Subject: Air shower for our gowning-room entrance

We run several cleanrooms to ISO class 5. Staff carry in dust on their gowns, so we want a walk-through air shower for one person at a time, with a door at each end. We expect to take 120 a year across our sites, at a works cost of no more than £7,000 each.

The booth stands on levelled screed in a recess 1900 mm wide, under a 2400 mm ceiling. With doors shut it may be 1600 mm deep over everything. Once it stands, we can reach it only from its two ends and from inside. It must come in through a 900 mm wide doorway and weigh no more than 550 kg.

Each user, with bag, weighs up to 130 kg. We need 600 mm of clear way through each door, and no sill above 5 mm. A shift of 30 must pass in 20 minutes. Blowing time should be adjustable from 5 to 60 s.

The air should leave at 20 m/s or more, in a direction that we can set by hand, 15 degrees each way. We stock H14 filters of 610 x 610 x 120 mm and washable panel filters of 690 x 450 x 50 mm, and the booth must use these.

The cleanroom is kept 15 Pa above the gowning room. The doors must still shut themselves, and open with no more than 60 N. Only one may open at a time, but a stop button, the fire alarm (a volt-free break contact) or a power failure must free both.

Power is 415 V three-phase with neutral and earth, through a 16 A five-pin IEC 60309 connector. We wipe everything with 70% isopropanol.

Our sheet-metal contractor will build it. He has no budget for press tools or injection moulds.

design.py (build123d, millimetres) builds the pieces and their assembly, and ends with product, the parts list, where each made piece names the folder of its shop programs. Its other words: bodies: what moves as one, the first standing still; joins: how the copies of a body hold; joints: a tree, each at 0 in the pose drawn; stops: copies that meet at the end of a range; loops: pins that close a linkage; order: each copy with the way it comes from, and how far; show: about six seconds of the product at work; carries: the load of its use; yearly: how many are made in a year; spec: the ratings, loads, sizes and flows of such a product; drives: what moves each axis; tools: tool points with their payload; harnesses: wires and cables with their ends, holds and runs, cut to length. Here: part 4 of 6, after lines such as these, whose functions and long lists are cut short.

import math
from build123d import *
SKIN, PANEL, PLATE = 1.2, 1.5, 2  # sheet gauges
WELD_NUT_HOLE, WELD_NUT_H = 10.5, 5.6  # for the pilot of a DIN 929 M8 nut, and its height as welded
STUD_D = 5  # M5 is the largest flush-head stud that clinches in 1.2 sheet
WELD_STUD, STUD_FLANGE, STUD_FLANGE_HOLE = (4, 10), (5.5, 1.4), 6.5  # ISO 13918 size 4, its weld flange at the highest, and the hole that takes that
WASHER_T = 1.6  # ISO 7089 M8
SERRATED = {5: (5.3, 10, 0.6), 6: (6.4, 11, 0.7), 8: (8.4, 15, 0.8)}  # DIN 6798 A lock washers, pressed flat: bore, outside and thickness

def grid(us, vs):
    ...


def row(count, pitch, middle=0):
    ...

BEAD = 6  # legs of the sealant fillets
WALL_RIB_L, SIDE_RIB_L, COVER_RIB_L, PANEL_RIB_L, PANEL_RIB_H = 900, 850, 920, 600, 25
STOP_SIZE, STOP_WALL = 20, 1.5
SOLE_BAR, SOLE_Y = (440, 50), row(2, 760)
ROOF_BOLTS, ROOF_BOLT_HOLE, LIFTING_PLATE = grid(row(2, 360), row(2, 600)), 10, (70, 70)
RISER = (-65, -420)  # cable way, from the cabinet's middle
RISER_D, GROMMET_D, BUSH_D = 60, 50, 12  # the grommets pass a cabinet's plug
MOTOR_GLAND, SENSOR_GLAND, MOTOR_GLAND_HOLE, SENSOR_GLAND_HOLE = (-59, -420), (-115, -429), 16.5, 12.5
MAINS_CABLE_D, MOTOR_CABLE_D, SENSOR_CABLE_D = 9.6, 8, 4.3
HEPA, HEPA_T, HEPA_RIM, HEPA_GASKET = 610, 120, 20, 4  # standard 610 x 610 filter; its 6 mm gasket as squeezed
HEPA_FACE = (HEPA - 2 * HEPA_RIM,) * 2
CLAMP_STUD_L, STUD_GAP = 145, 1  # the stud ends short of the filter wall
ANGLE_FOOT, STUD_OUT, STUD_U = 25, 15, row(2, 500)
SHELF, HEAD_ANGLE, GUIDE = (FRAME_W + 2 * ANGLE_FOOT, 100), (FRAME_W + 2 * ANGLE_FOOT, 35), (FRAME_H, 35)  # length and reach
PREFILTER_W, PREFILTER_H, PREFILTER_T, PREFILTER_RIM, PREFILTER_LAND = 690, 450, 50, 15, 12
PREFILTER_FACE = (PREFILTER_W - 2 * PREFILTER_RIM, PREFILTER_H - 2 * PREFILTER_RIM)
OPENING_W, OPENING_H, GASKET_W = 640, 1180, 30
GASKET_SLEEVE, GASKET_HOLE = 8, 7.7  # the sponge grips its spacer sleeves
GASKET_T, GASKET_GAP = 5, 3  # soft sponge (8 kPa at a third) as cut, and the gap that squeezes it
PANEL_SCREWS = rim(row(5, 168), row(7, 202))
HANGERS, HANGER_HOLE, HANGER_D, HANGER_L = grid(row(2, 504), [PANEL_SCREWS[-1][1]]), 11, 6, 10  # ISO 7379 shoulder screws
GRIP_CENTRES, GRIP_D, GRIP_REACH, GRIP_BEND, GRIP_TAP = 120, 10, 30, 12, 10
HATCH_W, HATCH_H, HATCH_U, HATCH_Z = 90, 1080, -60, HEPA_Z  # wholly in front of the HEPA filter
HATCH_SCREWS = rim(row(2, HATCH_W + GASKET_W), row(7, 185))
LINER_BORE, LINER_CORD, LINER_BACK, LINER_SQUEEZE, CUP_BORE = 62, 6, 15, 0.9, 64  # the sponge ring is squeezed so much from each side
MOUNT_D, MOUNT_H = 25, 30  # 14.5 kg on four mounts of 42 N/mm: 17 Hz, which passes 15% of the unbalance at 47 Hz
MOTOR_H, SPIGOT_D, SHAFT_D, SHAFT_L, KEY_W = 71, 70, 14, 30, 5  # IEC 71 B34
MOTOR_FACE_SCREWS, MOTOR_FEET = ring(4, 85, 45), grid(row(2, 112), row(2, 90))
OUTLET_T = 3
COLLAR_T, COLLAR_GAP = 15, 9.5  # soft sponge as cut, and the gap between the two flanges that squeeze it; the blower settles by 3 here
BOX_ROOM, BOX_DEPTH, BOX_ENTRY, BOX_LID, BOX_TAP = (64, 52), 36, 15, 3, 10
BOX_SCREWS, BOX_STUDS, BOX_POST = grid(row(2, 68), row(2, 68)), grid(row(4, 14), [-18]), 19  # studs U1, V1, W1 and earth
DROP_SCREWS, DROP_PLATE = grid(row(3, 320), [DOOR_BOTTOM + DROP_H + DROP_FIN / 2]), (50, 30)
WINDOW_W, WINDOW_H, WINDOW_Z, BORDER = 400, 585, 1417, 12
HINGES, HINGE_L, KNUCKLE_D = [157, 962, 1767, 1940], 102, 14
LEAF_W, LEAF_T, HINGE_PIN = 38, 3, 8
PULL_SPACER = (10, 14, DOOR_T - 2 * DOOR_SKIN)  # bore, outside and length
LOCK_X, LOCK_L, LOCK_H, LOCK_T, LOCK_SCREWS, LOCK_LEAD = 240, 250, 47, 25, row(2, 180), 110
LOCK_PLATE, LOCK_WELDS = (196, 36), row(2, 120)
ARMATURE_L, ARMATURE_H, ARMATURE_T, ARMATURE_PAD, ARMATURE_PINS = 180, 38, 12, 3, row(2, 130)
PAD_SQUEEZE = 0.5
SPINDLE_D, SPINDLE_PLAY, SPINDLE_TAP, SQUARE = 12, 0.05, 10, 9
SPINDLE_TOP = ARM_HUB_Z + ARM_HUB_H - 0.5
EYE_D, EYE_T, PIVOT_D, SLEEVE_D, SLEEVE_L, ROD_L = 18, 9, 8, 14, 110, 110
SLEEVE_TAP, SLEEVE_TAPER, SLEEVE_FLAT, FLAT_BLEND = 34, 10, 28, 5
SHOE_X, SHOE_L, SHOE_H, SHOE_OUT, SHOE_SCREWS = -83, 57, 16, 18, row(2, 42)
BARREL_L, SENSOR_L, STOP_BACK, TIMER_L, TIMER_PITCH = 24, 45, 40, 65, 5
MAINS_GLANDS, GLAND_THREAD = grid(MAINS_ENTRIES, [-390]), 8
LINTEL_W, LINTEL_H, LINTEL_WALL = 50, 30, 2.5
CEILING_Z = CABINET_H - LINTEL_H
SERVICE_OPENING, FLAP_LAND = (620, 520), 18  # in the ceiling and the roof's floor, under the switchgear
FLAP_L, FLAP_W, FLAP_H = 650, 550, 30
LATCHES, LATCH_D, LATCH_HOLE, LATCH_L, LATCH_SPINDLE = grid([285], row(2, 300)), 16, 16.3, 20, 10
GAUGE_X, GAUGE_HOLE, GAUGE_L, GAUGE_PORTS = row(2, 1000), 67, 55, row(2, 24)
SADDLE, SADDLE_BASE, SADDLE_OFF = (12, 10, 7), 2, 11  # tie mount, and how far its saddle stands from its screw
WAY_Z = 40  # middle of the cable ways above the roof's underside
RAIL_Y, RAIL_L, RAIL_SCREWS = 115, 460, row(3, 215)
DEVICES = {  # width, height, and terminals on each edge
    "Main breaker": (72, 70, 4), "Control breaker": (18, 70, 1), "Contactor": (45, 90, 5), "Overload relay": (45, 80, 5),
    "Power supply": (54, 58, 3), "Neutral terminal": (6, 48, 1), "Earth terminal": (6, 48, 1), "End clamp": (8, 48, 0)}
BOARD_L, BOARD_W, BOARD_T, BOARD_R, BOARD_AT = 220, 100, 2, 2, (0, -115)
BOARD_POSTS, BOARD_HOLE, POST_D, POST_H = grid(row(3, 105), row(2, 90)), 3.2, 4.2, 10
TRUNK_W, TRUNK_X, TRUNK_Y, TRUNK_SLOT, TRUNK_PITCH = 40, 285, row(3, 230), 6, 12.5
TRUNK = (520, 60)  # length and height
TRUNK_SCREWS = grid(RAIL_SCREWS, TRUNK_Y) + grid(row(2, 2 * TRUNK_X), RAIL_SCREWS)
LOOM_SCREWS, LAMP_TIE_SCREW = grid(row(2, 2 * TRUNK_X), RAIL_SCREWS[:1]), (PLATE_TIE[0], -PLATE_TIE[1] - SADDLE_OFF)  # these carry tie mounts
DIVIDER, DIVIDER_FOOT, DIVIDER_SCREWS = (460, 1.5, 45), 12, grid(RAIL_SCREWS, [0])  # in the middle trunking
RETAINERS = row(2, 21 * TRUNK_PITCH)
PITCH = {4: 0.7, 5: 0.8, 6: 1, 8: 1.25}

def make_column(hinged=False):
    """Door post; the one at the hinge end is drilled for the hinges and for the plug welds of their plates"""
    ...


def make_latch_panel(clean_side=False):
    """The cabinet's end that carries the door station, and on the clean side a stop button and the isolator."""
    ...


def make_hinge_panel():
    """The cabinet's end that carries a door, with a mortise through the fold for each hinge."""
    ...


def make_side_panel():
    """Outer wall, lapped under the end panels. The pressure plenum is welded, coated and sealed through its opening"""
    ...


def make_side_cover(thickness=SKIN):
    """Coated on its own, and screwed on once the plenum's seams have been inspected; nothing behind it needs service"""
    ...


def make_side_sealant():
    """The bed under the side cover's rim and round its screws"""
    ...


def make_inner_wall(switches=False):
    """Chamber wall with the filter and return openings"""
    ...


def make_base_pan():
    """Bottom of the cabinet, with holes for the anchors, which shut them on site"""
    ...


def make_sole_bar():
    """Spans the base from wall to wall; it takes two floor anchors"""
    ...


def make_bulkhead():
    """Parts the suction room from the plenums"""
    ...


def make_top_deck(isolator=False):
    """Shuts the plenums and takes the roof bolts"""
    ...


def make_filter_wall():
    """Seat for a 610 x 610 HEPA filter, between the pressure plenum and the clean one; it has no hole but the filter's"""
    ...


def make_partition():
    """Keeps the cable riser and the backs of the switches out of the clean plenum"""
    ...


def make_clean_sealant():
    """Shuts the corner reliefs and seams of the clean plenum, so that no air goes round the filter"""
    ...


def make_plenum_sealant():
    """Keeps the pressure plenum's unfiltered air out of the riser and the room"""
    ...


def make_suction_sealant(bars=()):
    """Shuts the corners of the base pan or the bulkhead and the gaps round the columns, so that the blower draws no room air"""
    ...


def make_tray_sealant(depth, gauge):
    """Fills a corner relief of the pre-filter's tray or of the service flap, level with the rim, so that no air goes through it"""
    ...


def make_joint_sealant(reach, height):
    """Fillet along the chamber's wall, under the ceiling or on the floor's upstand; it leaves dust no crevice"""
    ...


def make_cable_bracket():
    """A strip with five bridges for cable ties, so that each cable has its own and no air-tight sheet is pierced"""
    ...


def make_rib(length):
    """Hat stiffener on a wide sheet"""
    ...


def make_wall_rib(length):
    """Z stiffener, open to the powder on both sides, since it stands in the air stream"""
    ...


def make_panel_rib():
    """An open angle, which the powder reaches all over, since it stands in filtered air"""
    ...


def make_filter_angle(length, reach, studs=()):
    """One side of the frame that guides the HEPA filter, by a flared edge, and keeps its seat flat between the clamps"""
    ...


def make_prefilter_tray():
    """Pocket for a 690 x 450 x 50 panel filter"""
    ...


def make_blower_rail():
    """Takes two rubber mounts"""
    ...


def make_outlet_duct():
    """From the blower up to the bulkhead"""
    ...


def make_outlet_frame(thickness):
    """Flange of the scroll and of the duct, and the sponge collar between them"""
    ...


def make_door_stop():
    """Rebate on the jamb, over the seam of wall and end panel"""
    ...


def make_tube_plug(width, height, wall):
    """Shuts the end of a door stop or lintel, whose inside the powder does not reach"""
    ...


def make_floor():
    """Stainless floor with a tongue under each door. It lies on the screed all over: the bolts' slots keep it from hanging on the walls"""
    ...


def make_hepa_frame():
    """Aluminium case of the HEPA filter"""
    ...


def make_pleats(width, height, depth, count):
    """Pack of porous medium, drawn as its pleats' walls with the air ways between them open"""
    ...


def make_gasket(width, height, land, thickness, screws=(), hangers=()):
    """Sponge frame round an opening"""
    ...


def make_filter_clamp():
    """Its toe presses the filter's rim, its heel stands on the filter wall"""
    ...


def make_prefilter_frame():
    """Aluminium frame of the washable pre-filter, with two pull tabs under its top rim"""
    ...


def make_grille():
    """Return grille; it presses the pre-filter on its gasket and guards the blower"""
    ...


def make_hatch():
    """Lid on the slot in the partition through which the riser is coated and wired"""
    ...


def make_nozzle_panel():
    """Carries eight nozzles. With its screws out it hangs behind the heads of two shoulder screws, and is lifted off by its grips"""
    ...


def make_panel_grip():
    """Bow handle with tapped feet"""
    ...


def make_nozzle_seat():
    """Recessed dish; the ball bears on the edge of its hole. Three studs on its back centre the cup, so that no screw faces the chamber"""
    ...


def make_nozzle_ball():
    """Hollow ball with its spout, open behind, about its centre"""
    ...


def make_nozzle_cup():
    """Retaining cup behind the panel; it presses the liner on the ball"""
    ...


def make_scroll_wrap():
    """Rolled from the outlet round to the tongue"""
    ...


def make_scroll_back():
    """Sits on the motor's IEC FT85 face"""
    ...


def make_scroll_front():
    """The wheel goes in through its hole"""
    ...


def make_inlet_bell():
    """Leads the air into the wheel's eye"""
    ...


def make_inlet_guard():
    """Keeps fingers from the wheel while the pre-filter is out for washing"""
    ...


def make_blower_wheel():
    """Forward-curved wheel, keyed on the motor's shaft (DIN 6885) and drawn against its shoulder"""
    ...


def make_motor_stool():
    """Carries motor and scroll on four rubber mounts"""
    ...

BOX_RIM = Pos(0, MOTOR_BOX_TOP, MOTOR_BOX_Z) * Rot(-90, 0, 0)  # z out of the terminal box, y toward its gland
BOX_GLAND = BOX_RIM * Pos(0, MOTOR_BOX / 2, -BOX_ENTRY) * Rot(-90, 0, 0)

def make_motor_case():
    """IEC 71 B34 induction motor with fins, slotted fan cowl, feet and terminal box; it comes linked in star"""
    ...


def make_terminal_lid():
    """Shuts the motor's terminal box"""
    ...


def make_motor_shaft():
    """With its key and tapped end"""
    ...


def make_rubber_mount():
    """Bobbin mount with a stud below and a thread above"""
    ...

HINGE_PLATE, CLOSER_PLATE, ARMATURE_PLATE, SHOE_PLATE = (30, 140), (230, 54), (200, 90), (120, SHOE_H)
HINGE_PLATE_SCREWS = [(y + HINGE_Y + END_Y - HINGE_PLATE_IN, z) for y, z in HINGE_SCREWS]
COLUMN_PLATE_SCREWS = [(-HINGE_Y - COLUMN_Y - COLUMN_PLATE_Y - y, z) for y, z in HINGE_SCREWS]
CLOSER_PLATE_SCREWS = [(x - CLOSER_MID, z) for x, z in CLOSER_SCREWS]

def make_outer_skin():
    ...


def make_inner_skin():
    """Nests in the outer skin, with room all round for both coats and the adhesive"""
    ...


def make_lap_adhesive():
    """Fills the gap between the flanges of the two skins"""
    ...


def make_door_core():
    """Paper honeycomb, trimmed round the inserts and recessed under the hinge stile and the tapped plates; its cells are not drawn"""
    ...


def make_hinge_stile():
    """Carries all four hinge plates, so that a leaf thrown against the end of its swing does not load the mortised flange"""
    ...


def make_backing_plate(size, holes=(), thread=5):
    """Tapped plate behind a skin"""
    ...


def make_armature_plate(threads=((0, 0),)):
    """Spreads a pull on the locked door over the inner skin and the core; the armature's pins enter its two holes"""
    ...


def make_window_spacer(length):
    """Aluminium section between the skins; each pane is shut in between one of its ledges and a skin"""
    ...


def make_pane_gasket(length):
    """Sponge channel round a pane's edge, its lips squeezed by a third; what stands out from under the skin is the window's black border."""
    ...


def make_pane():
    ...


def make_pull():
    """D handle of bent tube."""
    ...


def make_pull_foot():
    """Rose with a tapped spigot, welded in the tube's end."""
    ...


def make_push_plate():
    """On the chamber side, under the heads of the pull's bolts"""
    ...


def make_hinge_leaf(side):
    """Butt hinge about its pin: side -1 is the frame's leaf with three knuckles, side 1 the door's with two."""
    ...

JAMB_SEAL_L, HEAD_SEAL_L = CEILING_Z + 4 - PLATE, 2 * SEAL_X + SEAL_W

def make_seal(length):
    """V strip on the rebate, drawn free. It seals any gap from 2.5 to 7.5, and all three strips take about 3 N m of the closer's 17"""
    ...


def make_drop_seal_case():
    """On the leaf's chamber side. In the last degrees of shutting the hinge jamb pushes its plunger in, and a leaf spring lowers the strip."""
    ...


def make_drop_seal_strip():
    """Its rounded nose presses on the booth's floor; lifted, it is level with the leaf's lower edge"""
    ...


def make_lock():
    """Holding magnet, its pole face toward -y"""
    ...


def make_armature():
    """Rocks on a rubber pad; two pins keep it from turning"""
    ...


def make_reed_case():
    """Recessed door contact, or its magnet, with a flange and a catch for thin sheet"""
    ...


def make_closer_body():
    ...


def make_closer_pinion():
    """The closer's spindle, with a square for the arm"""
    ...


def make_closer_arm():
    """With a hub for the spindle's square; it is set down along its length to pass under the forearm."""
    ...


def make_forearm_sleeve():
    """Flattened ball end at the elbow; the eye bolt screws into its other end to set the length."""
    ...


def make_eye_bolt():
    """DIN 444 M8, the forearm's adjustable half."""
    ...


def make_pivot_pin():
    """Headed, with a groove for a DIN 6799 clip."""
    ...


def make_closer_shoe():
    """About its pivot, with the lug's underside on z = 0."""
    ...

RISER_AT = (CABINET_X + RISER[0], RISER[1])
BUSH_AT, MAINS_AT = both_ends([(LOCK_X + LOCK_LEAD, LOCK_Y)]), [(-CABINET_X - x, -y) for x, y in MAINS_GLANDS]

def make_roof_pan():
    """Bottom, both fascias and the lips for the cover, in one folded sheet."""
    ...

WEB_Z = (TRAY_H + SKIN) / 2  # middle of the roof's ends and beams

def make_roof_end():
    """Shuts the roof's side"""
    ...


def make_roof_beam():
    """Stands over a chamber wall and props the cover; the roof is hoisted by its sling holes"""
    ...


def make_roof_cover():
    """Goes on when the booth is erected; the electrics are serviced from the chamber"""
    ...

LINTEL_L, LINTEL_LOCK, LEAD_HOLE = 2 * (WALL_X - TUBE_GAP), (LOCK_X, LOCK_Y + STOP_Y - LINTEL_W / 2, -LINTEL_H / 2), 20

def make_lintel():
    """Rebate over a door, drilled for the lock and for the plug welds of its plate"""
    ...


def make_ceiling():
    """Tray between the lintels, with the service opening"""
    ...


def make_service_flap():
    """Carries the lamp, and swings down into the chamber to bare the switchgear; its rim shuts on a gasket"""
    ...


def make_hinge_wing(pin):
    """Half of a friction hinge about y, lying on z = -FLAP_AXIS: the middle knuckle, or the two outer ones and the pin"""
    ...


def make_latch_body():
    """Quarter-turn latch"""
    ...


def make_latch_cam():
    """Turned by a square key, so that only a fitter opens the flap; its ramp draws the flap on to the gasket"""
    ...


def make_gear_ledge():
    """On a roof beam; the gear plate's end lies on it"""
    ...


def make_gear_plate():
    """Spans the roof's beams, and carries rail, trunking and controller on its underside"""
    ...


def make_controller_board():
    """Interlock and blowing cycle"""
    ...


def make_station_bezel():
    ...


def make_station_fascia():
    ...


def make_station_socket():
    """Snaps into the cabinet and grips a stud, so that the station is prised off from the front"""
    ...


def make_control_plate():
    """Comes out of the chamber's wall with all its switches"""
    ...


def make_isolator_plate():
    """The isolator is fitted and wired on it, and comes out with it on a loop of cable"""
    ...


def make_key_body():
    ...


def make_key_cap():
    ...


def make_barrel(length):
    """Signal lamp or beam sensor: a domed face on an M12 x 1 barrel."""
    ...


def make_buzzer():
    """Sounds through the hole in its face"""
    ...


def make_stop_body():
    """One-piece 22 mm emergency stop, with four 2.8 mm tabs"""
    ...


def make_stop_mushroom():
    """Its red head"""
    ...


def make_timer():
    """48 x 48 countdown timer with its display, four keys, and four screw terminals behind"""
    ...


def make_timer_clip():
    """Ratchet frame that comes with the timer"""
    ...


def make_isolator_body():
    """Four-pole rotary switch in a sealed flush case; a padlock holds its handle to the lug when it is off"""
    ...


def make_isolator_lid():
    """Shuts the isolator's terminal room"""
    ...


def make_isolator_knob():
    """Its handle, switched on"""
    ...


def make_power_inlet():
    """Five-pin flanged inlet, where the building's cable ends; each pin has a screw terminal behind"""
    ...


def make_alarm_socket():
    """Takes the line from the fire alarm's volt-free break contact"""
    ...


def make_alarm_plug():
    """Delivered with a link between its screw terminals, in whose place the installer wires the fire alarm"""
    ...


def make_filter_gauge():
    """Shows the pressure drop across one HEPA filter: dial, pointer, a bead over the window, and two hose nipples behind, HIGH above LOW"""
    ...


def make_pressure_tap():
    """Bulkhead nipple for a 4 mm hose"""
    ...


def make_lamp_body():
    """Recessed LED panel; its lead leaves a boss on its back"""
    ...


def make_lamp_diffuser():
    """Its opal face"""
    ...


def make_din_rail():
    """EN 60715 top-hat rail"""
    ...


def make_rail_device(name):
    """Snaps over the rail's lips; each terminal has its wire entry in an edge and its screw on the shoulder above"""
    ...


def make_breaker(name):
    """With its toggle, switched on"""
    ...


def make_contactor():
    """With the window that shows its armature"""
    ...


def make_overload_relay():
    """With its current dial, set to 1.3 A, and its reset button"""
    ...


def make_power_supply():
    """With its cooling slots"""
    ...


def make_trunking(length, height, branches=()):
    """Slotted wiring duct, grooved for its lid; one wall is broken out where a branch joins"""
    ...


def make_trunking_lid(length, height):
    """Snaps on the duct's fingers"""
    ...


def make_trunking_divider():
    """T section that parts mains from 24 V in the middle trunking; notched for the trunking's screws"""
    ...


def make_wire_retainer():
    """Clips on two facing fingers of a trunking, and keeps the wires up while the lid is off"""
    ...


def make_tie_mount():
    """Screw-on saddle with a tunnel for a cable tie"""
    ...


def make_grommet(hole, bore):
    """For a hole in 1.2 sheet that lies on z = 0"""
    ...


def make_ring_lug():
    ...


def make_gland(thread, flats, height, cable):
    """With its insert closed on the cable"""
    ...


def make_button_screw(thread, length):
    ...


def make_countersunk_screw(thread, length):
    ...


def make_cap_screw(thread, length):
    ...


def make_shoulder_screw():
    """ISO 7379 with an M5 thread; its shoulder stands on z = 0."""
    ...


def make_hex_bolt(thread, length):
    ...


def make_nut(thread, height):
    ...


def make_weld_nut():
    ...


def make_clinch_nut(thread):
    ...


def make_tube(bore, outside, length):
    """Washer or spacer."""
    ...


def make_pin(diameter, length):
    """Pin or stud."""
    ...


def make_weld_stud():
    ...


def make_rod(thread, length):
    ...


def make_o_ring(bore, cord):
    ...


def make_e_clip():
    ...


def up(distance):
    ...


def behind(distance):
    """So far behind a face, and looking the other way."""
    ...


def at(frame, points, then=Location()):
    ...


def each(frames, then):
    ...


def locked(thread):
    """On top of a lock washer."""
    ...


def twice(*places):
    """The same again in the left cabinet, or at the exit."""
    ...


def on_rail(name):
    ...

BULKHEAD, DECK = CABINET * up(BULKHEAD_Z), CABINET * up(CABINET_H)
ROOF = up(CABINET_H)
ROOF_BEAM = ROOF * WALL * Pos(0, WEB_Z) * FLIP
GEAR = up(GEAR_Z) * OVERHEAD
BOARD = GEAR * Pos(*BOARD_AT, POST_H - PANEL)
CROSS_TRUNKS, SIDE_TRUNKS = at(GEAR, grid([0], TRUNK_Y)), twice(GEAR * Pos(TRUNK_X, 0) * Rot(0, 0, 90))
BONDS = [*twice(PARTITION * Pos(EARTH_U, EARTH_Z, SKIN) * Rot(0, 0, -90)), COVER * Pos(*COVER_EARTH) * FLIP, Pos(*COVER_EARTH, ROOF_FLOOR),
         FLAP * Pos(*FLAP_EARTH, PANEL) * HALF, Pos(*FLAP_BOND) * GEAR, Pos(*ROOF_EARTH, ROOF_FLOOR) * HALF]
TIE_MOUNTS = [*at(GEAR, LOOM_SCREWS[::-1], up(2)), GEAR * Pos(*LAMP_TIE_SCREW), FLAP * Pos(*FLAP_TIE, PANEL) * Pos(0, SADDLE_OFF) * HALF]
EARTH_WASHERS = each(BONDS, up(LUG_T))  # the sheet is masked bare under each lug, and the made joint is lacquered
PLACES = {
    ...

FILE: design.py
    "Rail screw": at(GEAR, grid(RAIL_SCREWS, [RAIL_Y]), up(1)) + at(GEAR, [screw for screw in TRUNK_SCREWS if screw not in LOOM_SCREWS + DIVIDER_SCREWS], up(2))
                  + at(GEAR, DIVIDER_SCREWS, up(2 + DIVIDER[1])) + each(TIE_MOUNTS[:-1], up(SADDLE_BASE)),
    **{name: on_rail(name) for name in DEVICES},
    "Controller board": [BOARD],
    "Board post": at(BOARD, BOARD_POSTS, up(-POST_H)),
    "Board screw": at(BOARD, BOARD_POSTS, up(BOARD_T)),
    "Cross trunking": CROSS_TRUNKS,
    "Cross trunking lid": CROSS_TRUNKS,
    "Side trunking": SIDE_TRUNKS,
    "Side trunking lid": SIDE_TRUNKS,
    "Trunking divider": [GEAR * up(2)],
    "Wire retainer": [place for trunk in CROSS_TRUNKS + SIDE_TRUNKS for place in at(trunk, grid(RETAINERS, [0]), up(TRUNK[1] - 1))],
    "Tie mount": TIE_MOUNTS,
    "Tie stud": [TIE_MOUNTS[-1] * up(-PANEL)],
    "Tie nut": [TIE_MOUNTS[-1] * up(SADDLE_BASE)],
    "Grommet": twice(ROOF * Pos(*RISER_AT), ROOF_BEAM * Pos(RISER[1], WAY_Z - WEB_Z), ROOF_BEAM * Pos(-RISER[1], WAY_Z - WEB_Z)),
    "Small grommet": at(ROOF, BUSH_AT),
    "Lead sleeve": twice(Pos(*BUSH_AT[0], CEILING_Z)),
    "Large gland": twice(BULKHEAD * Pos(*MOTOR_GLAND)),
    "Large gland nut": twice(BULKHEAD * Pos(*MOTOR_GLAND) * behind(SKIN)),
    "Small gland": twice(BULKHEAD * Pos(*SENSOR_GLAND)),
    "Small gland nut": twice(BULKHEAD * Pos(*SENSOR_GLAND) * behind(SKIN)),
    "Earth stud": [lug * up(-gauge) for lug, gauge in zip(BONDS, [SKIN] * 4 + [PANEL] * 2 + [SKIN])],
    "Earth lug": BONDS,
    "Earth washer": EARTH_WASHERS,
    "Earth nut": each(EARTH_WASHERS, locked(STUD_D)),
}


def placed(name, piece):
    return [place * piece for place in PLACES[name]]


if __name__ == "__main__":
    assembly = Compound(children=[
        *placed("Base pan", make_base_pan()),  # Base pan
        *placed("Latch column", make_column()),  # Latch column
        *placed("Hinge column", make_column(hinged=True)),  # Hinge column
        *placed("Column plate", make_backing_plate(HINGE_PLATE, COLUMN_PLATE_SCREWS)),  # Column plate
        *placed("Bulkhead", make_bulkhead()),  # Bulkhead
        *placed("Top deck", make_top_deck()),  # Top deck
        *placed("Isolator deck", make_top_deck(isolator=True)),  # Isolator deck
        *placed("Latch panel", make_latch_panel()),  # Latch panel
        *placed("Exit panel", make_latch_panel(clean_side=True)),  # Exit panel
        *placed("Hinge panel", make_hinge_panel()),  # Hinge panel
        *placed("Side panel", make_side_panel()),  # Side panel
        *placed("Side nut", make_clinch_nut(4)),  # Side nut
        *placed("Side sealant", make_side_sealant()),  # Side sealant
        *placed("Side cover", make_side_cover()),  # Side cover
        *placed("Side rib", make_wall_rib(SIDE_RIB_L)),  # Side rib
        *placed("Side screw", make_button_screw(4, 8)),  # Side screw
        *placed("Switch wall", make_inner_wall(switches=True)),  # Switch wall
        *placed("Inner wall", make_inner_wall()),  # Inner wall
        *placed("Filter wall", make_filter_wall()),  # Filter wall
        *placed("Partition", make_partition()),  # Partition
        *placed("Wall rib", make_wall_rib(WALL_RIB_L)),  # Wall rib
        *placed("Filter shelf", make_filter_angle(*SHELF, STUD_U)),  # Filter shelf
        *placed("Filter head", make_filter_angle(*HEAD_ANGLE, STUD_U)),  # Filter head
        *placed("Filter guide", make_filter_angle(*GUIDE)),  # Filter guide
        *placed("Prefilter tray", make_prefilter_tray()),  # Prefilter tray
        *placed("Blower rail", make_blower_rail()),  # Blower rail
        *placed("Outlet duct", make_outlet_duct()),  # Outlet duct
        *placed("Outlet flange", make_outlet_frame(OUTLET_T)),  # Outlet flange
        *placed("Outlet collar", make_outlet_frame(COLLAR_T)),  # Outlet collar
        *placed("Door stop", make_door_stop()),  # Door stop
        *placed("Jamb cap", make_tube_plug(STOP_SIZE, STOP_SIZE, STOP_WALL)),  # Jamb cap
        *placed("Cable bracket", make_cable_bracket()),  # Cable bracket
        *placed("Wall nut", make_clinch_nut(5)),  # Wall nut
        *placed("Floor weld nut", make_weld_nut()),  # Floor weld nut
        *placed("Lifting plate", make_backing_plate(LIFTING_PLATE, [(0, 0)], 8)),  # Lifting plate
        *placed("Sole bar", make_sole_bar()),  # Sole bar
        *placed("Clean side sealant", make_clean_sealant()),  # Clean side sealant
        *placed("Plenum sealant", make_plenum_sealant()),  # Plenum sealant
        *placed("Base sealant", make_suction_sealant(SOLE_Y)),  # Base sealant
        *placed("Bulkhead sealant", make_suction_sealant()),  # Bulkhead sealant
        *placed("Tray sealant", make_tray_sealant(PREFILTER_T + GASKET_GAP, SKIN)),  # Tray sealant
        *placed("Rail weld nut", make_weld_nut()),  # Rail weld nut
        *placed("Floor", make_floor()),  # Floor
        *placed("Floor washer", make_tube(8.4, 16, WASHER_T)),  # Floor washer
        *placed("Floor bolt", make_button_screw(8, 12)),  # Floor bolt
        *placed("Floor sealant", make_joint_sealant(PLATE, 2 * PLATE)),  # Floor sealant
        *placed("HEPA frame", make_hepa_frame()),  # HEPA frame
        *placed("HEPA filter medium", make_pleats(*HEPA_FACE, HEPA_T - 20, 36)),  # HEPA filter medium
        *placed("HEPA gasket", make_gasket(*HEPA_FACE, HEPA_RIM, HEPA_GASKET)),  # HEPA gasket
        *placed("Filter weld nut", make_weld_nut()),  # Filter weld nut
        *placed("Filter stud", make_rod(8, CLAMP_STUD_L)),  # Filter stud
        *placed("Stud lock nut", make_nut(8, 4)),  # Stud lock nut
        *placed("Filter clamp", make_filter_clamp()),  # Filter clamp
        *placed("Clamp washer", make_tube(8.4, 16, WASHER_T)),  # Clamp washer
        *placed("Clamp nut", make_nut(8, 6.8)),  # Clamp nut
        *placed("Prefilter frame", make_prefilter_frame()),  # Prefilter frame
        *placed("Prefilter medium", make_pleats(*PREFILTER_FACE, PREFILTER_T - 10, 24)),  # Prefilter medium
        *placed("Prefilter gasket", make_gasket(*PREFILTER_FACE, PREFILTER_LAND, GASKET_T)),  # Prefilter gasket
        *placed("Return grille", make_grille()),  # Return grille
        *placed("Grille screw", make_button_screw(5, 10)),  # Grille screw
        *placed("Hatch", make_hatch()),  # Hatch
        *placed("Hatch gasket", make_gasket(HATCH_W, HATCH_H, GASKET_W, GASKET_T, HATCH_SCREWS)),  # Hatch gasket
        *placed("Hatch spacer", make_tube(5.3, GASKET_SLEEVE, GASKET_GAP)),  # Hatch spacer
        *placed("Hatch nut", make_clinch_nut(5)),  # Hatch nut
        *placed("Hatch screw", make_button_screw(5, 10)),  # Hatch screw
        *placed("Nozzle panel", make_nozzle_panel()),  # Nozzle panel
        *placed("Panel rib", make_panel_rib()),  # Panel rib
        *placed("Panel gasket", make_gasket(OPENING_W, OPENING_H, GASKET_W, GASKET_T, PANEL_SCREWS, HANGERS)),  # Panel gasket
        *placed("Panel spacer", make_tube(5.3, GASKET_SLEEVE, GASKET_GAP)),  # Panel spacer
        *placed("Panel screw", make_button_screw(5, 10)),  # Panel screw
        *placed("Panel hanger", make_shoulder_screw()),  # Panel hanger
        *placed("Panel grip", make_panel_grip()),  # Panel grip
        *placed("Grip screw", make_button_screw(5, 10)),  # Grip screw
        *placed("Nozzle seat", make_nozzle_seat()),  # Nozzle seat
        *placed("Nozzle ball", make_nozzle_ball()),  # Nozzle ball
        *placed("Nozzle liner", make_o_ring(LINER_BORE, LINER_CORD)),  # Nozzle liner
        *placed("Nozzle cup", make_nozzle_cup()),  # Nozzle cup
        *placed("Nozzle stud", make_weld_stud()),  # Nozzle stud
        *placed("Nozzle nut", make_nut(4, 5)),  # Nozzle nut
        *placed("Rubber mount", make_rubber_mount()),  # Rubber mount
        *placed("Mount washer", make_tube(*SERRATED[8])),  # Mount washer
        *placed("Mount bolt", make_hex_bolt(8, 12)),  # Mount bolt
        *placed("Motor stool", make_motor_stool()),  # Motor stool
        *placed("Motor case", make_motor_case()),  # Motor case
        *placed("Motor shaft", make_motor_shaft()),  # Motor shaft
        *placed("Motor gland", make_gland(16, 19, 25, MOTOR_CABLE_D)),  # Motor gland
        *placed("Terminal lid", make_terminal_lid()),  # Terminal lid
        *placed("Lid screw", make_button_screw(4, 10)),  # Lid screw
        *placed("Foot bolt", make_hex_bolt(6, 20)),  # Foot bolt
        *placed("Foot nut", make_nut(6, 7)),  # Foot nut
        *placed("Scroll back", make_scroll_back()),  # Scroll back
        *placed("Scroll wrap", make_scroll_wrap()),  # Scroll wrap
        *placed("Scroll front", make_scroll_front()),  # Scroll front
        *placed("Scroll washer", make_tube(*SERRATED[6])),  # Scroll washer
        *placed("Scroll screw", make_button_screw(6, 12)),  # Scroll screw
        *placed("Inlet bell", make_inlet_bell()),  # Inlet bell
        *placed("Bell nut", make_clinch_nut(5)),  # Bell nut
        *placed("Inlet guard", make_inlet_guard()),  # Inlet guard
        *placed("Bell washer", make_tube(*SERRATED[5])),  # Bell washer
        *placed("Bell screw", make_button_screw(5, 8)),  # Bell screw
        *placed("Blower wheel", make_blower_wheel()),  # Blower wheel
        *placed("Shaft washer", make_tube(5.5, 18, 2)),  # Shaft washer
        *placed("Shaft lock washer", make_tube(*SERRATED[5])),  # Shaft lock washer
        *placed("Shaft screw", make_cap_screw(5, 16)),  # Shaft screw
        *placed("Outer skin", make_outer_skin()),  # Outer skin
        *placed("Inner skin", make_inner_skin()),  # Inner skin
        *placed("Lap adhesive", make_lap_adhesive()),  # Lap adhesive
        *placed("Door core", make_door_core()),  # Door core
        *placed("Hinge stile", make_hinge_stile()),  # Hinge stile
        *placed("Hinge plate", make_backing_plate(HINGE_PLATE, HINGE_PLATE_SCREWS)),  # Hinge plate
        *placed("Closer plate", make_backing_plate(CLOSER_PLATE, CLOSER_PLATE_SCREWS)),  # Closer plate
        *placed("Armature plate", make_armature_plate()),  # Armature plate
        *placed("Window rail", make_window_spacer(WINDOW_W)),  # Window rail
        *placed("Window stile", make_window_spacer(WINDOW_H)),  # Window stile
        *placed("Rail gasket", make_pane_gasket(WINDOW_W)),  # Rail gasket
        *placed("Stile gasket", make_pane_gasket(WINDOW_H)),  # Stile gasket
        *placed("Pane", make_pane()),  # Pane
        *placed("Pull handle", make_pull()),  # Pull handle
        *placed("Pull foot", make_pull_foot()),  # Pull foot
        *placed("Pull spacer", make_tube(*PULL_SPACER)),  # Pull spacer
        *placed("Push plate", make_push_plate()),  # Push plate
        *placed("Pull bolt", make_button_screw(8, 60)),  # Pull bolt
        *placed("Frame leaf", make_hinge_leaf(-1)),  # Frame leaf
        *placed("Door leaf", make_hinge_leaf(1)),  # Door leaf
        *placed("Hinge pin", make_pin(HINGE_PIN, HINGE_L)),  # Hinge pin
        *placed("Frame leaf screw", make_countersunk_screw(5, 12)),  # Frame leaf screw
        *placed("Door leaf screw", make_countersunk_screw(5, 10)),  # Door leaf screw
        *placed("Jamb seal", make_seal(JAMB_SEAL_L)),  # Jamb seal
        *placed("Head seal", make_seal(HEAD_SEAL_L)),  # Head seal
        *placed("Drop seal case", make_drop_seal_case()),  # Drop seal case
        *placed("Drop seal strip", make_drop_seal_strip()),  # Drop seal strip
        *placed("Drop seal plate", make_backing_plate(DROP_PLATE, [(0, 0)])),  # Drop seal plate
        *placed("Drop seal screw", make_button_screw(5, 10)),  # Drop seal screw
        *placed("Lock magnet", make_lock()),  # Lock magnet
        *placed("Lock screw", make_cap_screw(5, 55)),  # Lock screw
        *placed("Armature", make_armature()),  # Armature
        *placed("Armature pad", make_tube(8.4, 30, ARMATURE_PAD + PAD_SQUEEZE)),  # Armature pad
        *placed("Armature screw", make_countersunk_screw(8, 25)),  # Armature screw
        *placed("Door magnet", make_reed_case()),  # Door magnet
        *placed("Reed switch", make_reed_case()),  # Reed switch
        *placed("Closer body", make_closer_body()),  # Closer body
        *placed("Closer pinion", make_closer_pinion()),  # Closer pinion
        *placed("Closer screw", make_button_screw(5, 12)),  # Closer screw
        *placed("Closer arm", make_closer_arm()),  # Closer arm
        *placed("Arm washer", make_tube(*SERRATED[5])),  # Arm washer
        *placed("Arm screw", make_button_screw(5, 16)),  # Arm screw
        *placed("Forearm sleeve", make_forearm_sleeve()),  # Forearm sleeve
        *placed("Forearm rod", make_eye_bolt()),  # Forearm rod
        *placed("Forearm nut", make_nut(8, 4)),  # Forearm nut
        *placed("Pivot pin", make_pivot_pin()),  # Pivot pin
        *placed("Pivot clip", make_e_clip()),  # Pivot clip
        *placed("Closer shoe", make_closer_shoe()),  # Closer shoe

        *placed("Shoe plate", make_backing_plate(SHOE_PLATE, grid(SHOE_SCREWS, [0]))),  # Shoe plate
        *placed("Shoe screw", make_button_screw(5, 16)),  # Shoe screw
        *placed("Roof pan", make_roof_pan()),  # Roof pan
        *placed("Roof end", make_roof_end()),  # Roof end
        *placed("Roof beam", make_roof_beam()),  # Roof beam
        *placed("Lintel", make_lintel()),  # Lintel
        *placed("Lintel cap", make_tube_plug(LINTEL_W, LINTEL_H, LINTEL_WALL)),  # Lintel cap
        *placed("Lock plate", make_backing_plate(LOCK_PLATE, grid(LOCK_SCREWS, [0]))),  # Lock plate
        *placed("Ceiling", make_ceiling()),  # Ceiling
        *placed("Ceiling sealant", make_joint_sealant(BEAD, BEAD)),  # Ceiling sealant
        *placed("Service flap", make_service_flap()),  # Service flap
        *placed("Flap sealant", make_tray_sealant(FLAP_H, PANEL)),  # Flap sealant
        *placed("Flap gasket", make_gasket(*SERVICE_OPENING, FLAP_LAND, GASKET_T)),  # Flap gasket
        *placed("Ceiling wing", make_hinge_wing(pin=True)),  # Ceiling wing
        *placed("Flap wing", make_hinge_wing(pin=False)),  # Flap wing
        *placed("Ceiling nut", make_clinch_nut(4)),  # Ceiling nut
        *placed("Flap nut", make_clinch_nut(4)),  # Flap nut
        *placed("Ceiling screw", make_button_screw(4, 10)),  # Ceiling screw
        *placed("Flap screw", make_button_screw(4, 10)),  # Flap screw
        *placed("Latch body", make_latch_body()),  # Latch body
        *placed("Latch cam", make_latch_cam()),  # Latch cam
        *placed("Latch nut", make_nut(LATCH_D, 8)),  # Latch nut
        *placed("Roof cover", make_roof_cover()),  # Roof cover
        *placed("Cover rib", make_rib(COVER_RIB_L)),  # Cover rib
        *placed("Lip nut", make_clinch_nut(5)),  # Lip nut
        *placed("End nut", make_clinch_nut(5)),  # End nut
        *placed("Cover screw", make_button_screw(5, 10)),  # Cover screw
        *placed("Roof washer", make_tube(8.4, 16, WASHER_T)),  # Roof washer
        *placed("Roof bolt", make_hex_bolt(8, 16)),  # Roof bolt
        *placed("Station bezel", make_station_bezel()),  # Station bezel
        *placed("Station fascia", make_station_fascia()),  # Station fascia
        *placed("Station stud", make_weld_stud()),  # Station stud
        *placed("Station socket", make_station_socket()),  # Station socket
        *placed("Key body", make_key_body()),  # Key body
        *placed("Key cap", make_key_cap()),  # Key cap
        *placed("Signal lamp", make_barrel(BARREL_L)),  # Signal lamp
        *placed("Key nut", make_nut(12, 6)),  # Key nut
        *placed("Beam sensor", make_barrel(SENSOR_L)),  # Beam sensor
        *placed("Sensor nut", make_nut(12, 6)),  # Sensor nut
        *placed("Control plate", make_control_plate()),  # Control plate
        *placed("Control plate nut", make_clinch_nut(5)),  # Control plate nut
        *placed("Control plate screw", make_button_screw(5, 10)),  # Control plate screw
        *placed("Chamber key body", make_key_body()),  # Chamber key body
        *placed("Chamber key cap", make_key_cap()),  # Chamber key cap
        *placed("Chamber signal lamp", make_barrel(BARREL_L)),  # Chamber signal lamp
        *placed("Buzzer", make_buzzer()),  # Buzzer
        *placed("Chamber key nut", make_nut(12, 6)),  # Chamber key nut
        *placed("Stop button body", make_stop_body()),  # Stop button body
        *placed("Stop button head", make_stop_mushroom()),  # Stop button head
        *placed("Switch nut", make_nut(22, 5)),  # Switch nut
        *placed("Timer", make_timer()),  # Timer
        *placed("Timer clip", make_timer_clip()),  # Timer clip
        *placed("Filter gauge", make_filter_gauge()),  # Filter gauge
        *placed("Gauge window", make_pin(66, 2)),  # Gauge window
        *placed("Gauge clip", make_tube(GAUGE_HOLE - 0.4, 78, 10)),  # Gauge clip
        *placed("Pressure tap", make_pressure_tap()),  # Pressure tap
        *placed("Tap nut", make_nut(8, 4)),  # Tap nut
        *placed("Power inlet", make_power_inlet()),  # Power inlet
        *placed("Inlet nut", make_clinch_nut(5)),  # Inlet nut
        *placed("Inlet screw", make_button_screw(5, 12)),  # Inlet screw
        *placed("Fire alarm socket", make_alarm_socket()),  # Fire alarm socket
        *placed("Fire alarm nut", make_nut(16, 8)),  # Fire alarm nut
        *placed("Fire alarm plug", make_alarm_plug()),  # Fire alarm plug
        *placed("Isolator plate", make_isolator_plate()),  # Isolator plate
        *placed("Isolator plate nut", make_clinch_nut(5)),  # Isolator plate nut
        *placed("Isolator plate screw", make_button_screw(5, 10)),  # Isolator plate screw
        *placed("Isolator body", make_isolator_body()),  # Isolator body
        *placed("Isolator knob", make_isolator_knob()),  # Isolator knob
        *placed("Isolator lid", make_isolator_lid()),  # Isolator lid
        *placed("Isolator lid screw", make_button_screw(3, 10)),  # Isolator lid screw
        *placed("Isolator gland", make_gland(16, 19, 25, MAINS_CABLE_D)),  # Isolator gland
        *placed("Isolator nut", make_nut(4, 5)),  # Isolator nut
        *placed("Isolator screw", make_button_screw(4, 16)),  # Isolator screw
        *placed("Mains gland", make_gland(16, 19, 25, MAINS_CABLE_D)),  # Mains gland
        *placed("Mains gland nut", make_nut(16, 8)),  # Mains gland nut
        *placed("Lamp body", make_lamp_body()),  # Lamp body
        *placed("Lamp diffuser", make_lamp_diffuser()),  # Lamp diffuser
        *placed("Lamp nut", make_clinch_nut(5)),  # Lamp nut
        *placed("Lamp screw", make_button_screw(5, 10)),  # Lamp screw
        *placed("Gear ledge", make_gear_ledge()),  # Gear ledge
        *placed("Gear plate", make_gear_plate()),  # Gear plate
        *placed("Plate stud", make_pin(STUD_D, 12)),  # Plate stud
        *placed("Plate nut", make_nut(STUD_D, 4.7)),  # Plate nut
        *placed("DIN rail", make_din_rail()),  # DIN rail
        *placed("Rail nut", make_clinch_nut(4)),  # Rail nut
        *placed("Rail screw", make_button_screw(4, 8)),  # Rail screw
        *placed("Main breaker", make_breaker("Main breaker")),  # Main breaker
        *placed("Control breaker", make_breaker("Control breaker")),  # Control breaker
        *placed("Contactor", make_contactor()),  # Contactor
        *placed("Overload relay", make_overload_relay()),  # Overload relay
        *placed("Power supply", make_power_supply()),  # Power supply
        *placed("Neutral terminal", make_rail_device("Neutral terminal")),  # Neutral terminal
        *placed("Earth terminal", make_rail_device("Earth terminal")),  # Earth terminal
        *placed("End clamp", make_rail_device("End clamp")),  # End clamp
        *placed("Controller board", make_controller_board()),  # Controller board
        *placed("Board post", make_tube(3, POST_D, POST_H)),  # Board post
        *placed("Board screw", make_button_screw(3, 6)),  # Board screw
        *placed("Cross trunking", make_trunking(*TRUNK)),  # Cross trunking
        *placed("Cross trunking lid", make_trunking_lid(*TRUNK)),  # Cross trunking lid
        *placed("Side trunking", make_trunking(*TRUNK, branches=TRUNK_Y)),  # Side trunking
        *placed("Side trunking lid", make_trunking_lid(*TRUNK)),  # Side trunking lid
        *placed("Trunking divider", make_trunking_divider()),  # Trunking divider
        *placed("Wire retainer", make_wire_retainer()),  # Wire retainer
        *placed("Tie mount", make_tie_mount()),  # Tie mount
        *placed("Tie stud", make_pin(4, 8)),  # Tie stud
        *placed("Tie nut", make_nut(4, 3.2)),  # Tie nut
        *placed("Grommet", make_grommet(GROMMET_D, GROMMET_D - 6)),  # Grommet
        *placed("Small grommet", make_grommet(BUSH_D, BUSH_D - 6)),  # Small grommet
        *placed("Lead sleeve", make_tube(17.2, LEAD_HOLE - 0.1, LINTEL_H)),  # Lead sleeve
        *placed("Large gland", make_gland(16, 19, 25, MOTOR_CABLE_D)),  # Large gland
        *placed("Large gland nut", make_nut(16, 8)),  # Large gland nut
        *placed("Small gland", make_gland(12, 15, 22, SENSOR_CABLE_D)),  # Small gland
        *placed("Small gland nut", make_nut(12, 6)),  # Small gland nut
        *placed("Earth stud", make_pin(STUD_D, 16)),  # Earth stud
        *placed("Earth lug", make_ring_lug()),  # Earth lug
        *placed("Earth washer", make_tube(*SERRATED[STUD_D])),  # Earth washer
        *placed("Earth nut", make_nut(STUD_D, 4.7)),  # Earth nut
    ])


# ---- Pieces


def made(material, finish, **more):
    return {"material": material, "finish": finish, **more}


def bought(name, finish=None, grams=None, material=None, **more):
    return {word: value for word, value in {"bought": name, "finish": finish, "grams": grams, "material": material, **more}.items() if value}


def of_closer(part, grams, **more):
    return bought(f"{part} of the door closer's arm set", "zinc steel", grams, "structural steel S355", **more)


def thread(diameter, start, end, pitch=None, male=False):
    return {"male": male, "d": diameter, "pitch": pitch or PITCH[diameter], "from": start, "to": end}


IVORY, DOOR_BLUE, SILVER, STEEL = "#b3ad9c paint", "#0c4096 paint", "#9fa2a5 paint", "stainless steel"
PAINTED, PAINTED_BAR = made("steel DC01", IVORY), made("mild steel S235", IVORY)
BLUE, BLUE_BAR = made("steel DC01", DOOR_BLUE), made("mild steel S235", DOOR_BLUE)
STAINLESS, PLATED = made("stainless steel 304", STEEL), made("steel DC01", "zinc steel")
SPONGE, RUBBER, SPACER = made("foam", "black rubber"), made("rubber EPDM", "black rubber"), made("aluminium 6063-T6", "black paint")
WELD_NUT = bought("weld nut M8, DIN 929", "steel", 6, "mild steel S235", threads=[thread(8, (0, 0, -0.9), (0, 0, WELD_NUT_H))])
GROMMET = bought("open grommet for a 50 mm hole", "black rubber", 6, "rubber EPDM")
GASKET_STOP = bought("spacer sleeve 5.3 x 8 x 3", STEEL, 0.7, "stainless steel 304")
LOCK_WASHER = {size: bought(f"serrated lock washer M{size}, DIN 6798 A", STEEL, grams, "stainless spring steel 301") for size, grams in zip(SERRATED, (0.25, 0.33, 0.75))}
BARREL_THREAD = thread(12, (0, 0, 0), (0, 0, -BARREL_L), 1, True)
SIGNAL_LAMP = bought("LED signal lamp 12 mm, red and green, 24 V 0.4 W", "#7d8a3c plastic", 7, threads=[BARREL_THREAD])
TRUNKING_LID = bought("trunking lid 40, 520 long", "grey plastic", 45, "PVC")
DOOR_CLOSER = "hydraulic overhead door closer, EN 1154 size 2 to 4, set to 17 N m, with back-check"
DROP_SEAL = "automatic drop seal, face-fixed, 756 long, drop to 14, plunger 3 mm at 30 N"
FRICTION_HINGE = "torque hinge 50 long, 4 N m, stainless"  # three hold the flap's 9 N m at any angle
FLAP_LATCH = "quarter-turn cam latch M16, for a square key"
HEPA_FILTER = "HEPA filter H14, 610 x 610 x 120, with gasket"
PRE_FILTER = "washable panel filter G4, 690 x 450 x 50, with pull tabs"
MOTOR = "three-phase motor IEC 71 B34, 415 V 550 W, 2800 rpm"
BUTT_HINGE = "loose-pin butt hinge 102 x 76 x 3, stainless"
RELEASE_KEY = "push button 12 mm, momentary, 24 V"
EMERGENCY_STOP = "emergency stop switch 22 mm, latching, two break contacts on 2.8 mm tabs"
MAIN_SWITCH = "rotary isolator switch in a flush case, IP65, padlockable, four poles, 415 V 16 A"
FILTER_GAUGE = "differential pressure gauge, 0 to 750 Pa, with a change mark at 350 Pa, for a 67 mm panel hole"
SEALANT = "neutral-cure silicone sealant"
CEILING_LAMP = "LED panel lamp 310 x 310, 24 V 18 W"

# The screws of hinges, pulls, locks, armatures, closers and shoes are set with thread-locker; roof bolts with thread sealant.
PIECES = {
    # Cabinet shells
    "Base pan": PAINTED,
    "Latch column": PAINTED_BAR,
    "Hinge column": PAINTED_BAR,
    "Column plate": PAINTED_BAR,
    "Bulkhead": PAINTED,
    "Top deck": PAINTED,
    "Isolator deck": PAINTED,
    "Latch panel": PAINTED,
    "Exit panel": PAINTED,
    "Hinge panel": PAINTED,
    "Side panel": PAINTED,
    "Side nut": bought("CLINCH M4"),
    "Side sealant": bought(SEALANT, "white rubber", 75, "silicone"),
    "Side cover": PAINTED,
    "Side rib": PAINTED,
    "Side screw": bought("ISO7380 M4x8", STEEL),
    "Switch wall": PAINTED,
    "Inner wall": PAINTED,
    "Filter wall": PAINTED,
    "Partition": PAINTED,
    "Wall rib": PAINTED,
    "Filter shelf": PAINTED,
    "Filter head": PAINTED,
    "Filter guide": PAINTED,
    "Prefilter tray": PAINTED,
    "Blower rail": PAINTED,
    "Outlet duct": PAINTED_BAR,
    "Outlet flange": PAINTED,
    "Outlet collar": SPONGE,
    "Door stop": PAINTED_BAR,
    "Jamb cap": bought("ribbed end cap for tube 20 x 20 x 1.5", "white plastic", 1.5, "LDPE"),
    "Cable bracket": PAINTED,
    "Wall nut": bought("CLINCH M5"),
    "Floor weld nut": WELD_NUT,
    "Lifting plate": PAINTED_BAR,  # takes an eye bolt for hoisting the cabinet, and then a roof bolt
    "Sole bar": PAINTED_BAR,
    "Clean side sealant": bought(SEALANT, "white rubber", 209, "silicone"),
    "Plenum sealant": bought(SEALANT, "white rubber", 148, "silicone"),
    "Base sealant": bought(SEALANT, "white rubber", 50, "silicone"),
    "Bulkhead sealant": bought(SEALANT, "white rubber", 50, "silicone"),
    "Tray sealant": bought(SEALANT, "white rubber", 0.3, "silicone"),
    "Rail weld nut": WELD_NUT,
    "Floor": STAINLESS,
    "Floor washer": bought("ISO7089 M8", STEEL),
    "Floor bolt": bought("ISO7380 M8x12", STEEL),
    "Floor sealant": bought(SEALANT, "white rubber", 4, "silicone"),
    # Filters and inner panels
    "HEPA frame": bought(HEPA_FILTER, "aluminium", 3200, "aluminium 6063-T6"),
    "HEPA filter medium": bought(HEPA_FILTER, "white plastic", 2200, "glass-fibre filter paper"),
    "HEPA gasket": bought(HEPA_FILTER, "black rubber", 50, "foam"),
    "Filter weld nut": WELD_NUT,
    "Filter stud": bought("ROD M8x145", STEEL),
    "Stud lock nut": bought("ISO4035 M8", STEEL),
    "Filter clamp": STAINLESS,
    "Clamp washer": bought("ISO7089 M8", STEEL),
    "Clamp nut": bought("ISO4032 M8", STEEL),
    "Prefilter frame": bought(PRE_FILTER, "aluminium", 900, "aluminium 6063-T6"),
    "Prefilter medium": bought(PRE_FILTER, "white plastic", 400, "polyester filter fleece"),
    "Prefilter gasket": SPONGE,
    "Return grille": PAINTED,
    "Grille screw": bought("ISO7380 M5x10", STEEL),
    "Hatch": PAINTED,
    "Hatch gasket": SPONGE,
    "Hatch spacer": GASKET_STOP,
    "Hatch nut": bought("CLINCH M5"),
    "Hatch screw": bought("ISO7380 M5x10", STEEL),
    "Nozzle panel": PAINTED,
    "Panel rib": PAINTED,
    "Panel gasket": SPONGE,
    "Panel spacer": GASKET_STOP,
    "Panel screw": bought("ISO7380 M5x10", STEEL),
    "Panel hanger": bought("shoulder screw 6 x 10 with M5 thread, ISO 7379", STEEL, 6, "stainless steel 304", threads=[thread(5, (0, 0, 0), (0, 0, -9.5), male=True)]),
    "Panel grip": bought("bow handle 10 x 120, tapped M5", STEEL, 100, "stainless steel 304", threads=[thread(5, (0, y, 0), (0, y, GRIP_TAP)) for y in row(2, GRIP_CENTRES)]),
    "Grip screw": bought("ISO7380 M5x10", STEEL),
    "Nozzle seat": STAINLESS,
    "Nozzle ball": STAINLESS,
    "Nozzle liner": bought("ring of EPDM sponge cord, 62 x 6", "black rubber", 2, "foam"),
    "Nozzle cup": STAINLESS,
    "Nozzle stud": bought("weld stud M4x10, ISO 13918 PT", STEEL, 1, "stainless steel 304", threads=[thread(4, (0, 0, STUD_FLANGE[1]), (0, 0, WELD_STUD[1]), male=True)]),
    "Nozzle nut": bought("ISO10511 M4", STEEL),
    # Blowers
    "Rubber mount": bought("anti-vibration mount 25 x 30, 45 Shore A, 42 N/mm, M8 male and female", "black rubber", 40, "rubber NR", threads=[thread(8, (0, 0, 0), (0, 0, -18), male=True), thread(8, (0, 0, MOUNT_H), (0, 0, MOUNT_H - 9))]),
    "Mount washer": LOCK_WASHER[8],
    "Mount bolt": bought("ISO4017 M8x12", STEEL),
    "Motor stool": PAINTED_BAR,
    "Motor case": bought(MOTOR, "#4f6f86 paint", 6900, threads=[
        *[thread(6, (x, y, 0), (x, y, -12)) for x, y in MOTOR_FACE_SCREWS],
        *[thread(4, *[tuple((BOX_RIM * Pos(x, y, -deep)).position) for deep in (0, BOX_TAP)]) for x, y in BOX_SCREWS],
        thread(16, *[tuple((BOX_GLAND * up(-deep)).position) for deep in (0, GLAND_THREAD)], 1.5)]),
    "Motor shaft": bought(MOTOR, "steel", 300, "steel C45", threads=[thread(5, (0, 0, SHAFT_L), (0, 0, SHAFT_L - 15))]),
    "Motor gland": bought("GLAND M16"),
    "Terminal lid": bought("terminal box lid 80 x 80, IEC 71", "#4f6f86 paint", 50, "aluminium A380"),  # comes with the motor, its gasket and screws too
    "Lid screw": bought("ISO7380 M4x10", STEEL),
    "Foot bolt": bought("ISO4017 M6x20", STEEL),
    "Foot nut": bought("ISO7040 M6", STEEL),
    "Scroll back": PAINTED,
    "Scroll wrap": PAINTED,
    "Scroll front": PAINTED,
    "Scroll washer": LOCK_WASHER[6],
    "Scroll screw": bought("ISO7380 M6x12", STEEL),
    "Inlet bell": made("aluminium 5052-H32", "aluminium"),
    "Bell nut": bought("CLINCH M5"),
    "Inlet guard": PLATED,
    "Bell washer": LOCK_WASHER[5],
    "Bell screw": bought("ISO7380 M5x8", STEEL),
    "Blower wheel": bought("forward-curved impeller 200 x 80, bore 14 with keyway, balanced to G 6.3 for 3000 rpm", "zinc steel", 1100, "galvanised steel DX51D"),
    "Shaft washer": bought("large washer M5, ISO 7094", "zinc steel", 4, "mild steel S235"),
    "Shaft lock washer": LOCK_WASHER[5],
    "Shaft screw": bought("ISO4762 M5x16", STEEL),
    # Doors
    "Outer skin": BLUE,
    "Inner skin": BLUE,
    "Lap adhesive": bought("gap-filling polyurethane adhesive", "grey rubber", 57, "rubber PU"),
    "Door core": bought("paper honeycomb, 20 mm cells, 43 thick, cut to size", "#b08a55 paint", 1490, "card"),
    "Hinge stile": BLUE_BAR,
    "Hinge plate": BLUE_BAR,
    "Closer plate": BLUE_BAR,
    "Armature plate": BLUE_BAR,
    "Window rail": SPACER,
    "Window stile": SPACER,
    "Rail gasket": SPONGE,
    "Stile gasket": SPONGE,
    "Pane": bought("toughened glass 420 x 605 x 5", "clear", 3180, "glass"),
    "Pull handle": STAINLESS,
    "Pull foot": STAINLESS,
    "Pull spacer": STAINLESS,
    "Push plate": STAINLESS,
    "Pull bolt": bought("ISO7380 M8x60", STEEL),
    "Frame leaf": bought(BUTT_HINGE, STEEL, 125, "stainless steel 304"),
    "Door leaf": bought(BUTT_HINGE, STEEL, 110, "stainless steel 304"),
    "Hinge pin": bought(BUTT_HINGE, STEEL, 40, "stainless steel 304"),
    "Frame leaf screw": bought("ISO10642 M5x12", STEEL),
    "Door leaf screw": bought("ISO10642 M5x10", STEEL),
    "Jamb seal": RUBBER,
    "Head seal": RUBBER,
    "Drop seal case": bought(DROP_SEAL, "aluminium", 380, "aluminium 6063-T6"),
    "Drop seal strip": bought(DROP_SEAL, "black rubber", 90, "silicone"),
    "Drop seal plate": BLUE_BAR,
    "Drop seal screw": bought("ISO7380 M5x10", STEEL),
    "Lock magnet": bought("door holding magnet 280 kg, 24 V 6 W", "aluminium", 1500),
    "Lock screw": bought("ISO4762 M5x55", STEEL),
    "Armature": bought("lock armature 180 x 38 x 12", "zinc steel", 640, "mild steel S235"),
    "Armature pad": bought("rubber washer 8.4 x 30 x 3.5", "black rubber", 3, "rubber EPDM"),
    "Armature screw": bought("ISO10642 M8x25", STEEL),
    "Door magnet": bought("cased magnet 11 x 22 for a recessed door contact", "white plastic", 6, "ABS"),
    "Reed switch": bought("recessed reed switch 11 x 22, 24 V", "white plastic", 5, "ABS"),
    # Closers
    "Closer body": bought(DOOR_CLOSER, SILVER, 1250),
    "Closer pinion": bought(DOOR_CLOSER, "steel", 70, "alloy steel 42CrMo4", threads=[thread(5, (0, 0, SPINDLE_TOP), (0, 0, SPINDLE_TOP - SPINDLE_TAP))]),
    "Closer screw": bought("ISO7380 M5x12", STEEL),
    "Closer arm": of_closer("main arm", 220),
    "Arm washer": LOCK_WASHER[5],
    "Arm screw": bought("ISO7380 M5x16", STEEL),
    "Forearm sleeve": of_closer("forearm", 100, threads=[thread(8, (SLEEVE_L, 0, 0), (SLEEVE_L - SLEEVE_TAP, 0, 0))]),
    "Forearm rod": bought("eye bolt M8x110, DIN 444", "zinc steel", 50, "mild steel S235", threads=[thread(8, (30, 0, 0), (ROD_L, 0, 0), male=True)]),
    "Forearm nut": bought("ISO4035 M8"),
    "Pivot pin": of_closer("pivot pin", 11),
    "Pivot clip": bought("DIN6799 6"),
    "Closer shoe": of_closer("shoe", 55),
    "Shoe plate": PAINTED_BAR,
    "Shoe screw": bought("ISO7380 M5x16", STEEL),
    # Roof
    "Roof pan": PAINTED,
    "Roof end": PAINTED,
    "Roof beam": PAINTED,
    "Lintel": PAINTED_BAR,
    "Lintel cap": bought("ribbed end cap for tube 50 x 30 x 2.5", "white plastic", 4.5, "LDPE"),
    "Lock plate": PAINTED_BAR,
    "Ceiling": PAINTED,
    "Ceiling sealant": bought(SEALANT, "white rubber", 16, "silicone"),
    "Service flap": made("aluminium 5052-H32", IVORY),
    "Flap sealant": bought(SEALANT, "white rubber", 0.25, "silicone"),
    "Flap gasket": SPONGE,
    "Ceiling wing": bought(FRICTION_HINGE, STEEL, 55, "stainless steel 304"),
    "Flap wing": bought(FRICTION_HINGE, STEEL, 45, "stainless steel 304"),
    "Ceiling nut": bought("CLINCH M4"),
    "Flap nut": bought("CLINCH M4"),
    "Ceiling screw": bought("ISO7380 M4x10", STEEL),
    "Flap screw": bought("ISO7380 M4x10", STEEL),
    "Latch body": bought(FLAP_LATCH, "chrome", 22, "zinc", threads=[thread(LATCH_D, (0, 0, 0), (0, 0, LATCH_L), 1.5, True)]),
    "Latch cam": bought(FLAP_LATCH, "zinc steel", 45, "mild steel S235"),
    "Latch nut": bought("ISO4035 M16x1.5"),
    "Roof cover": PAINTED,
    "Cover rib": PAINTED,
    "Lip nut": bought("CLINCH M5"),
    "End nut": bought("CLINCH M5"),
    "Cover screw": bought("ISO7380 M5x10", STEEL),
    "Roof washer": bought("ISO7089 M8"),
    "Roof bolt": bought("ISO4017 M8x16"),
    # Switches and sensors
    "Station bezel": made("acetal (POM)", "black plastic"),
    "Station fascia": STAINLESS,
    "Station stud": bought("plain weld pin 4 x 10, ISO 13918 UT", STEEL, 1, "stainless steel 304"),
    "Station socket": bought("push-in barrel clip for a 4 mm stud", "white plastic", 0.2, "PA6"),
    "Key body": bought(RELEASE_KEY, STEEL, 8, threads=[BARREL_THREAD]),
    "Key cap": bought(RELEASE_KEY, "#7d8a3c plastic", 1),
    "Signal lamp": SIGNAL_LAMP,
    "Key nut": bought("ISO4035 M12x1"),
    "Beam sensor": bought("through-beam infrared sensor M12, emitter or receiver, 24 V 0.5 W", "black plastic", 25, threads=[BARREL_THREAD]),
    "Sensor nut": bought("ISO4035 M12x1"),
    "Control plate": STAINLESS,
    "Control plate nut": bought("CLINCH M5"),
    "Control plate screw": bought("ISO7380 M5x10", STEEL),
    "Chamber key body": bought(RELEASE_KEY, STEEL, 8, threads=[BARREL_THREAD]),
    "Chamber key cap": bought(RELEASE_KEY, "#7d8a3c plastic", 1),
    "Chamber signal lamp": SIGNAL_LAMP,
    "Buzzer": bought("panel buzzer 12 mm, 24 V 0.4 W", "black plastic", 7, threads=[BARREL_THREAD]),
    "Chamber key nut": bought("ISO4035 M12x1"),
    "Stop button body": bought(EMERGENCY_STOP, "yellow plastic", 35, threads=[thread(22, (0, 0, 0), (0, 0, -STOP_BACK), 1, True)]),
    "Stop button head": bought(EMERGENCY_STOP, "red plastic", 12),
    "Switch nut": bought("panel nut M22x1", "black plastic", 3, "PA6", threads=[thread(22, (0, 0, 0), (0, 0, 5), 1)]),
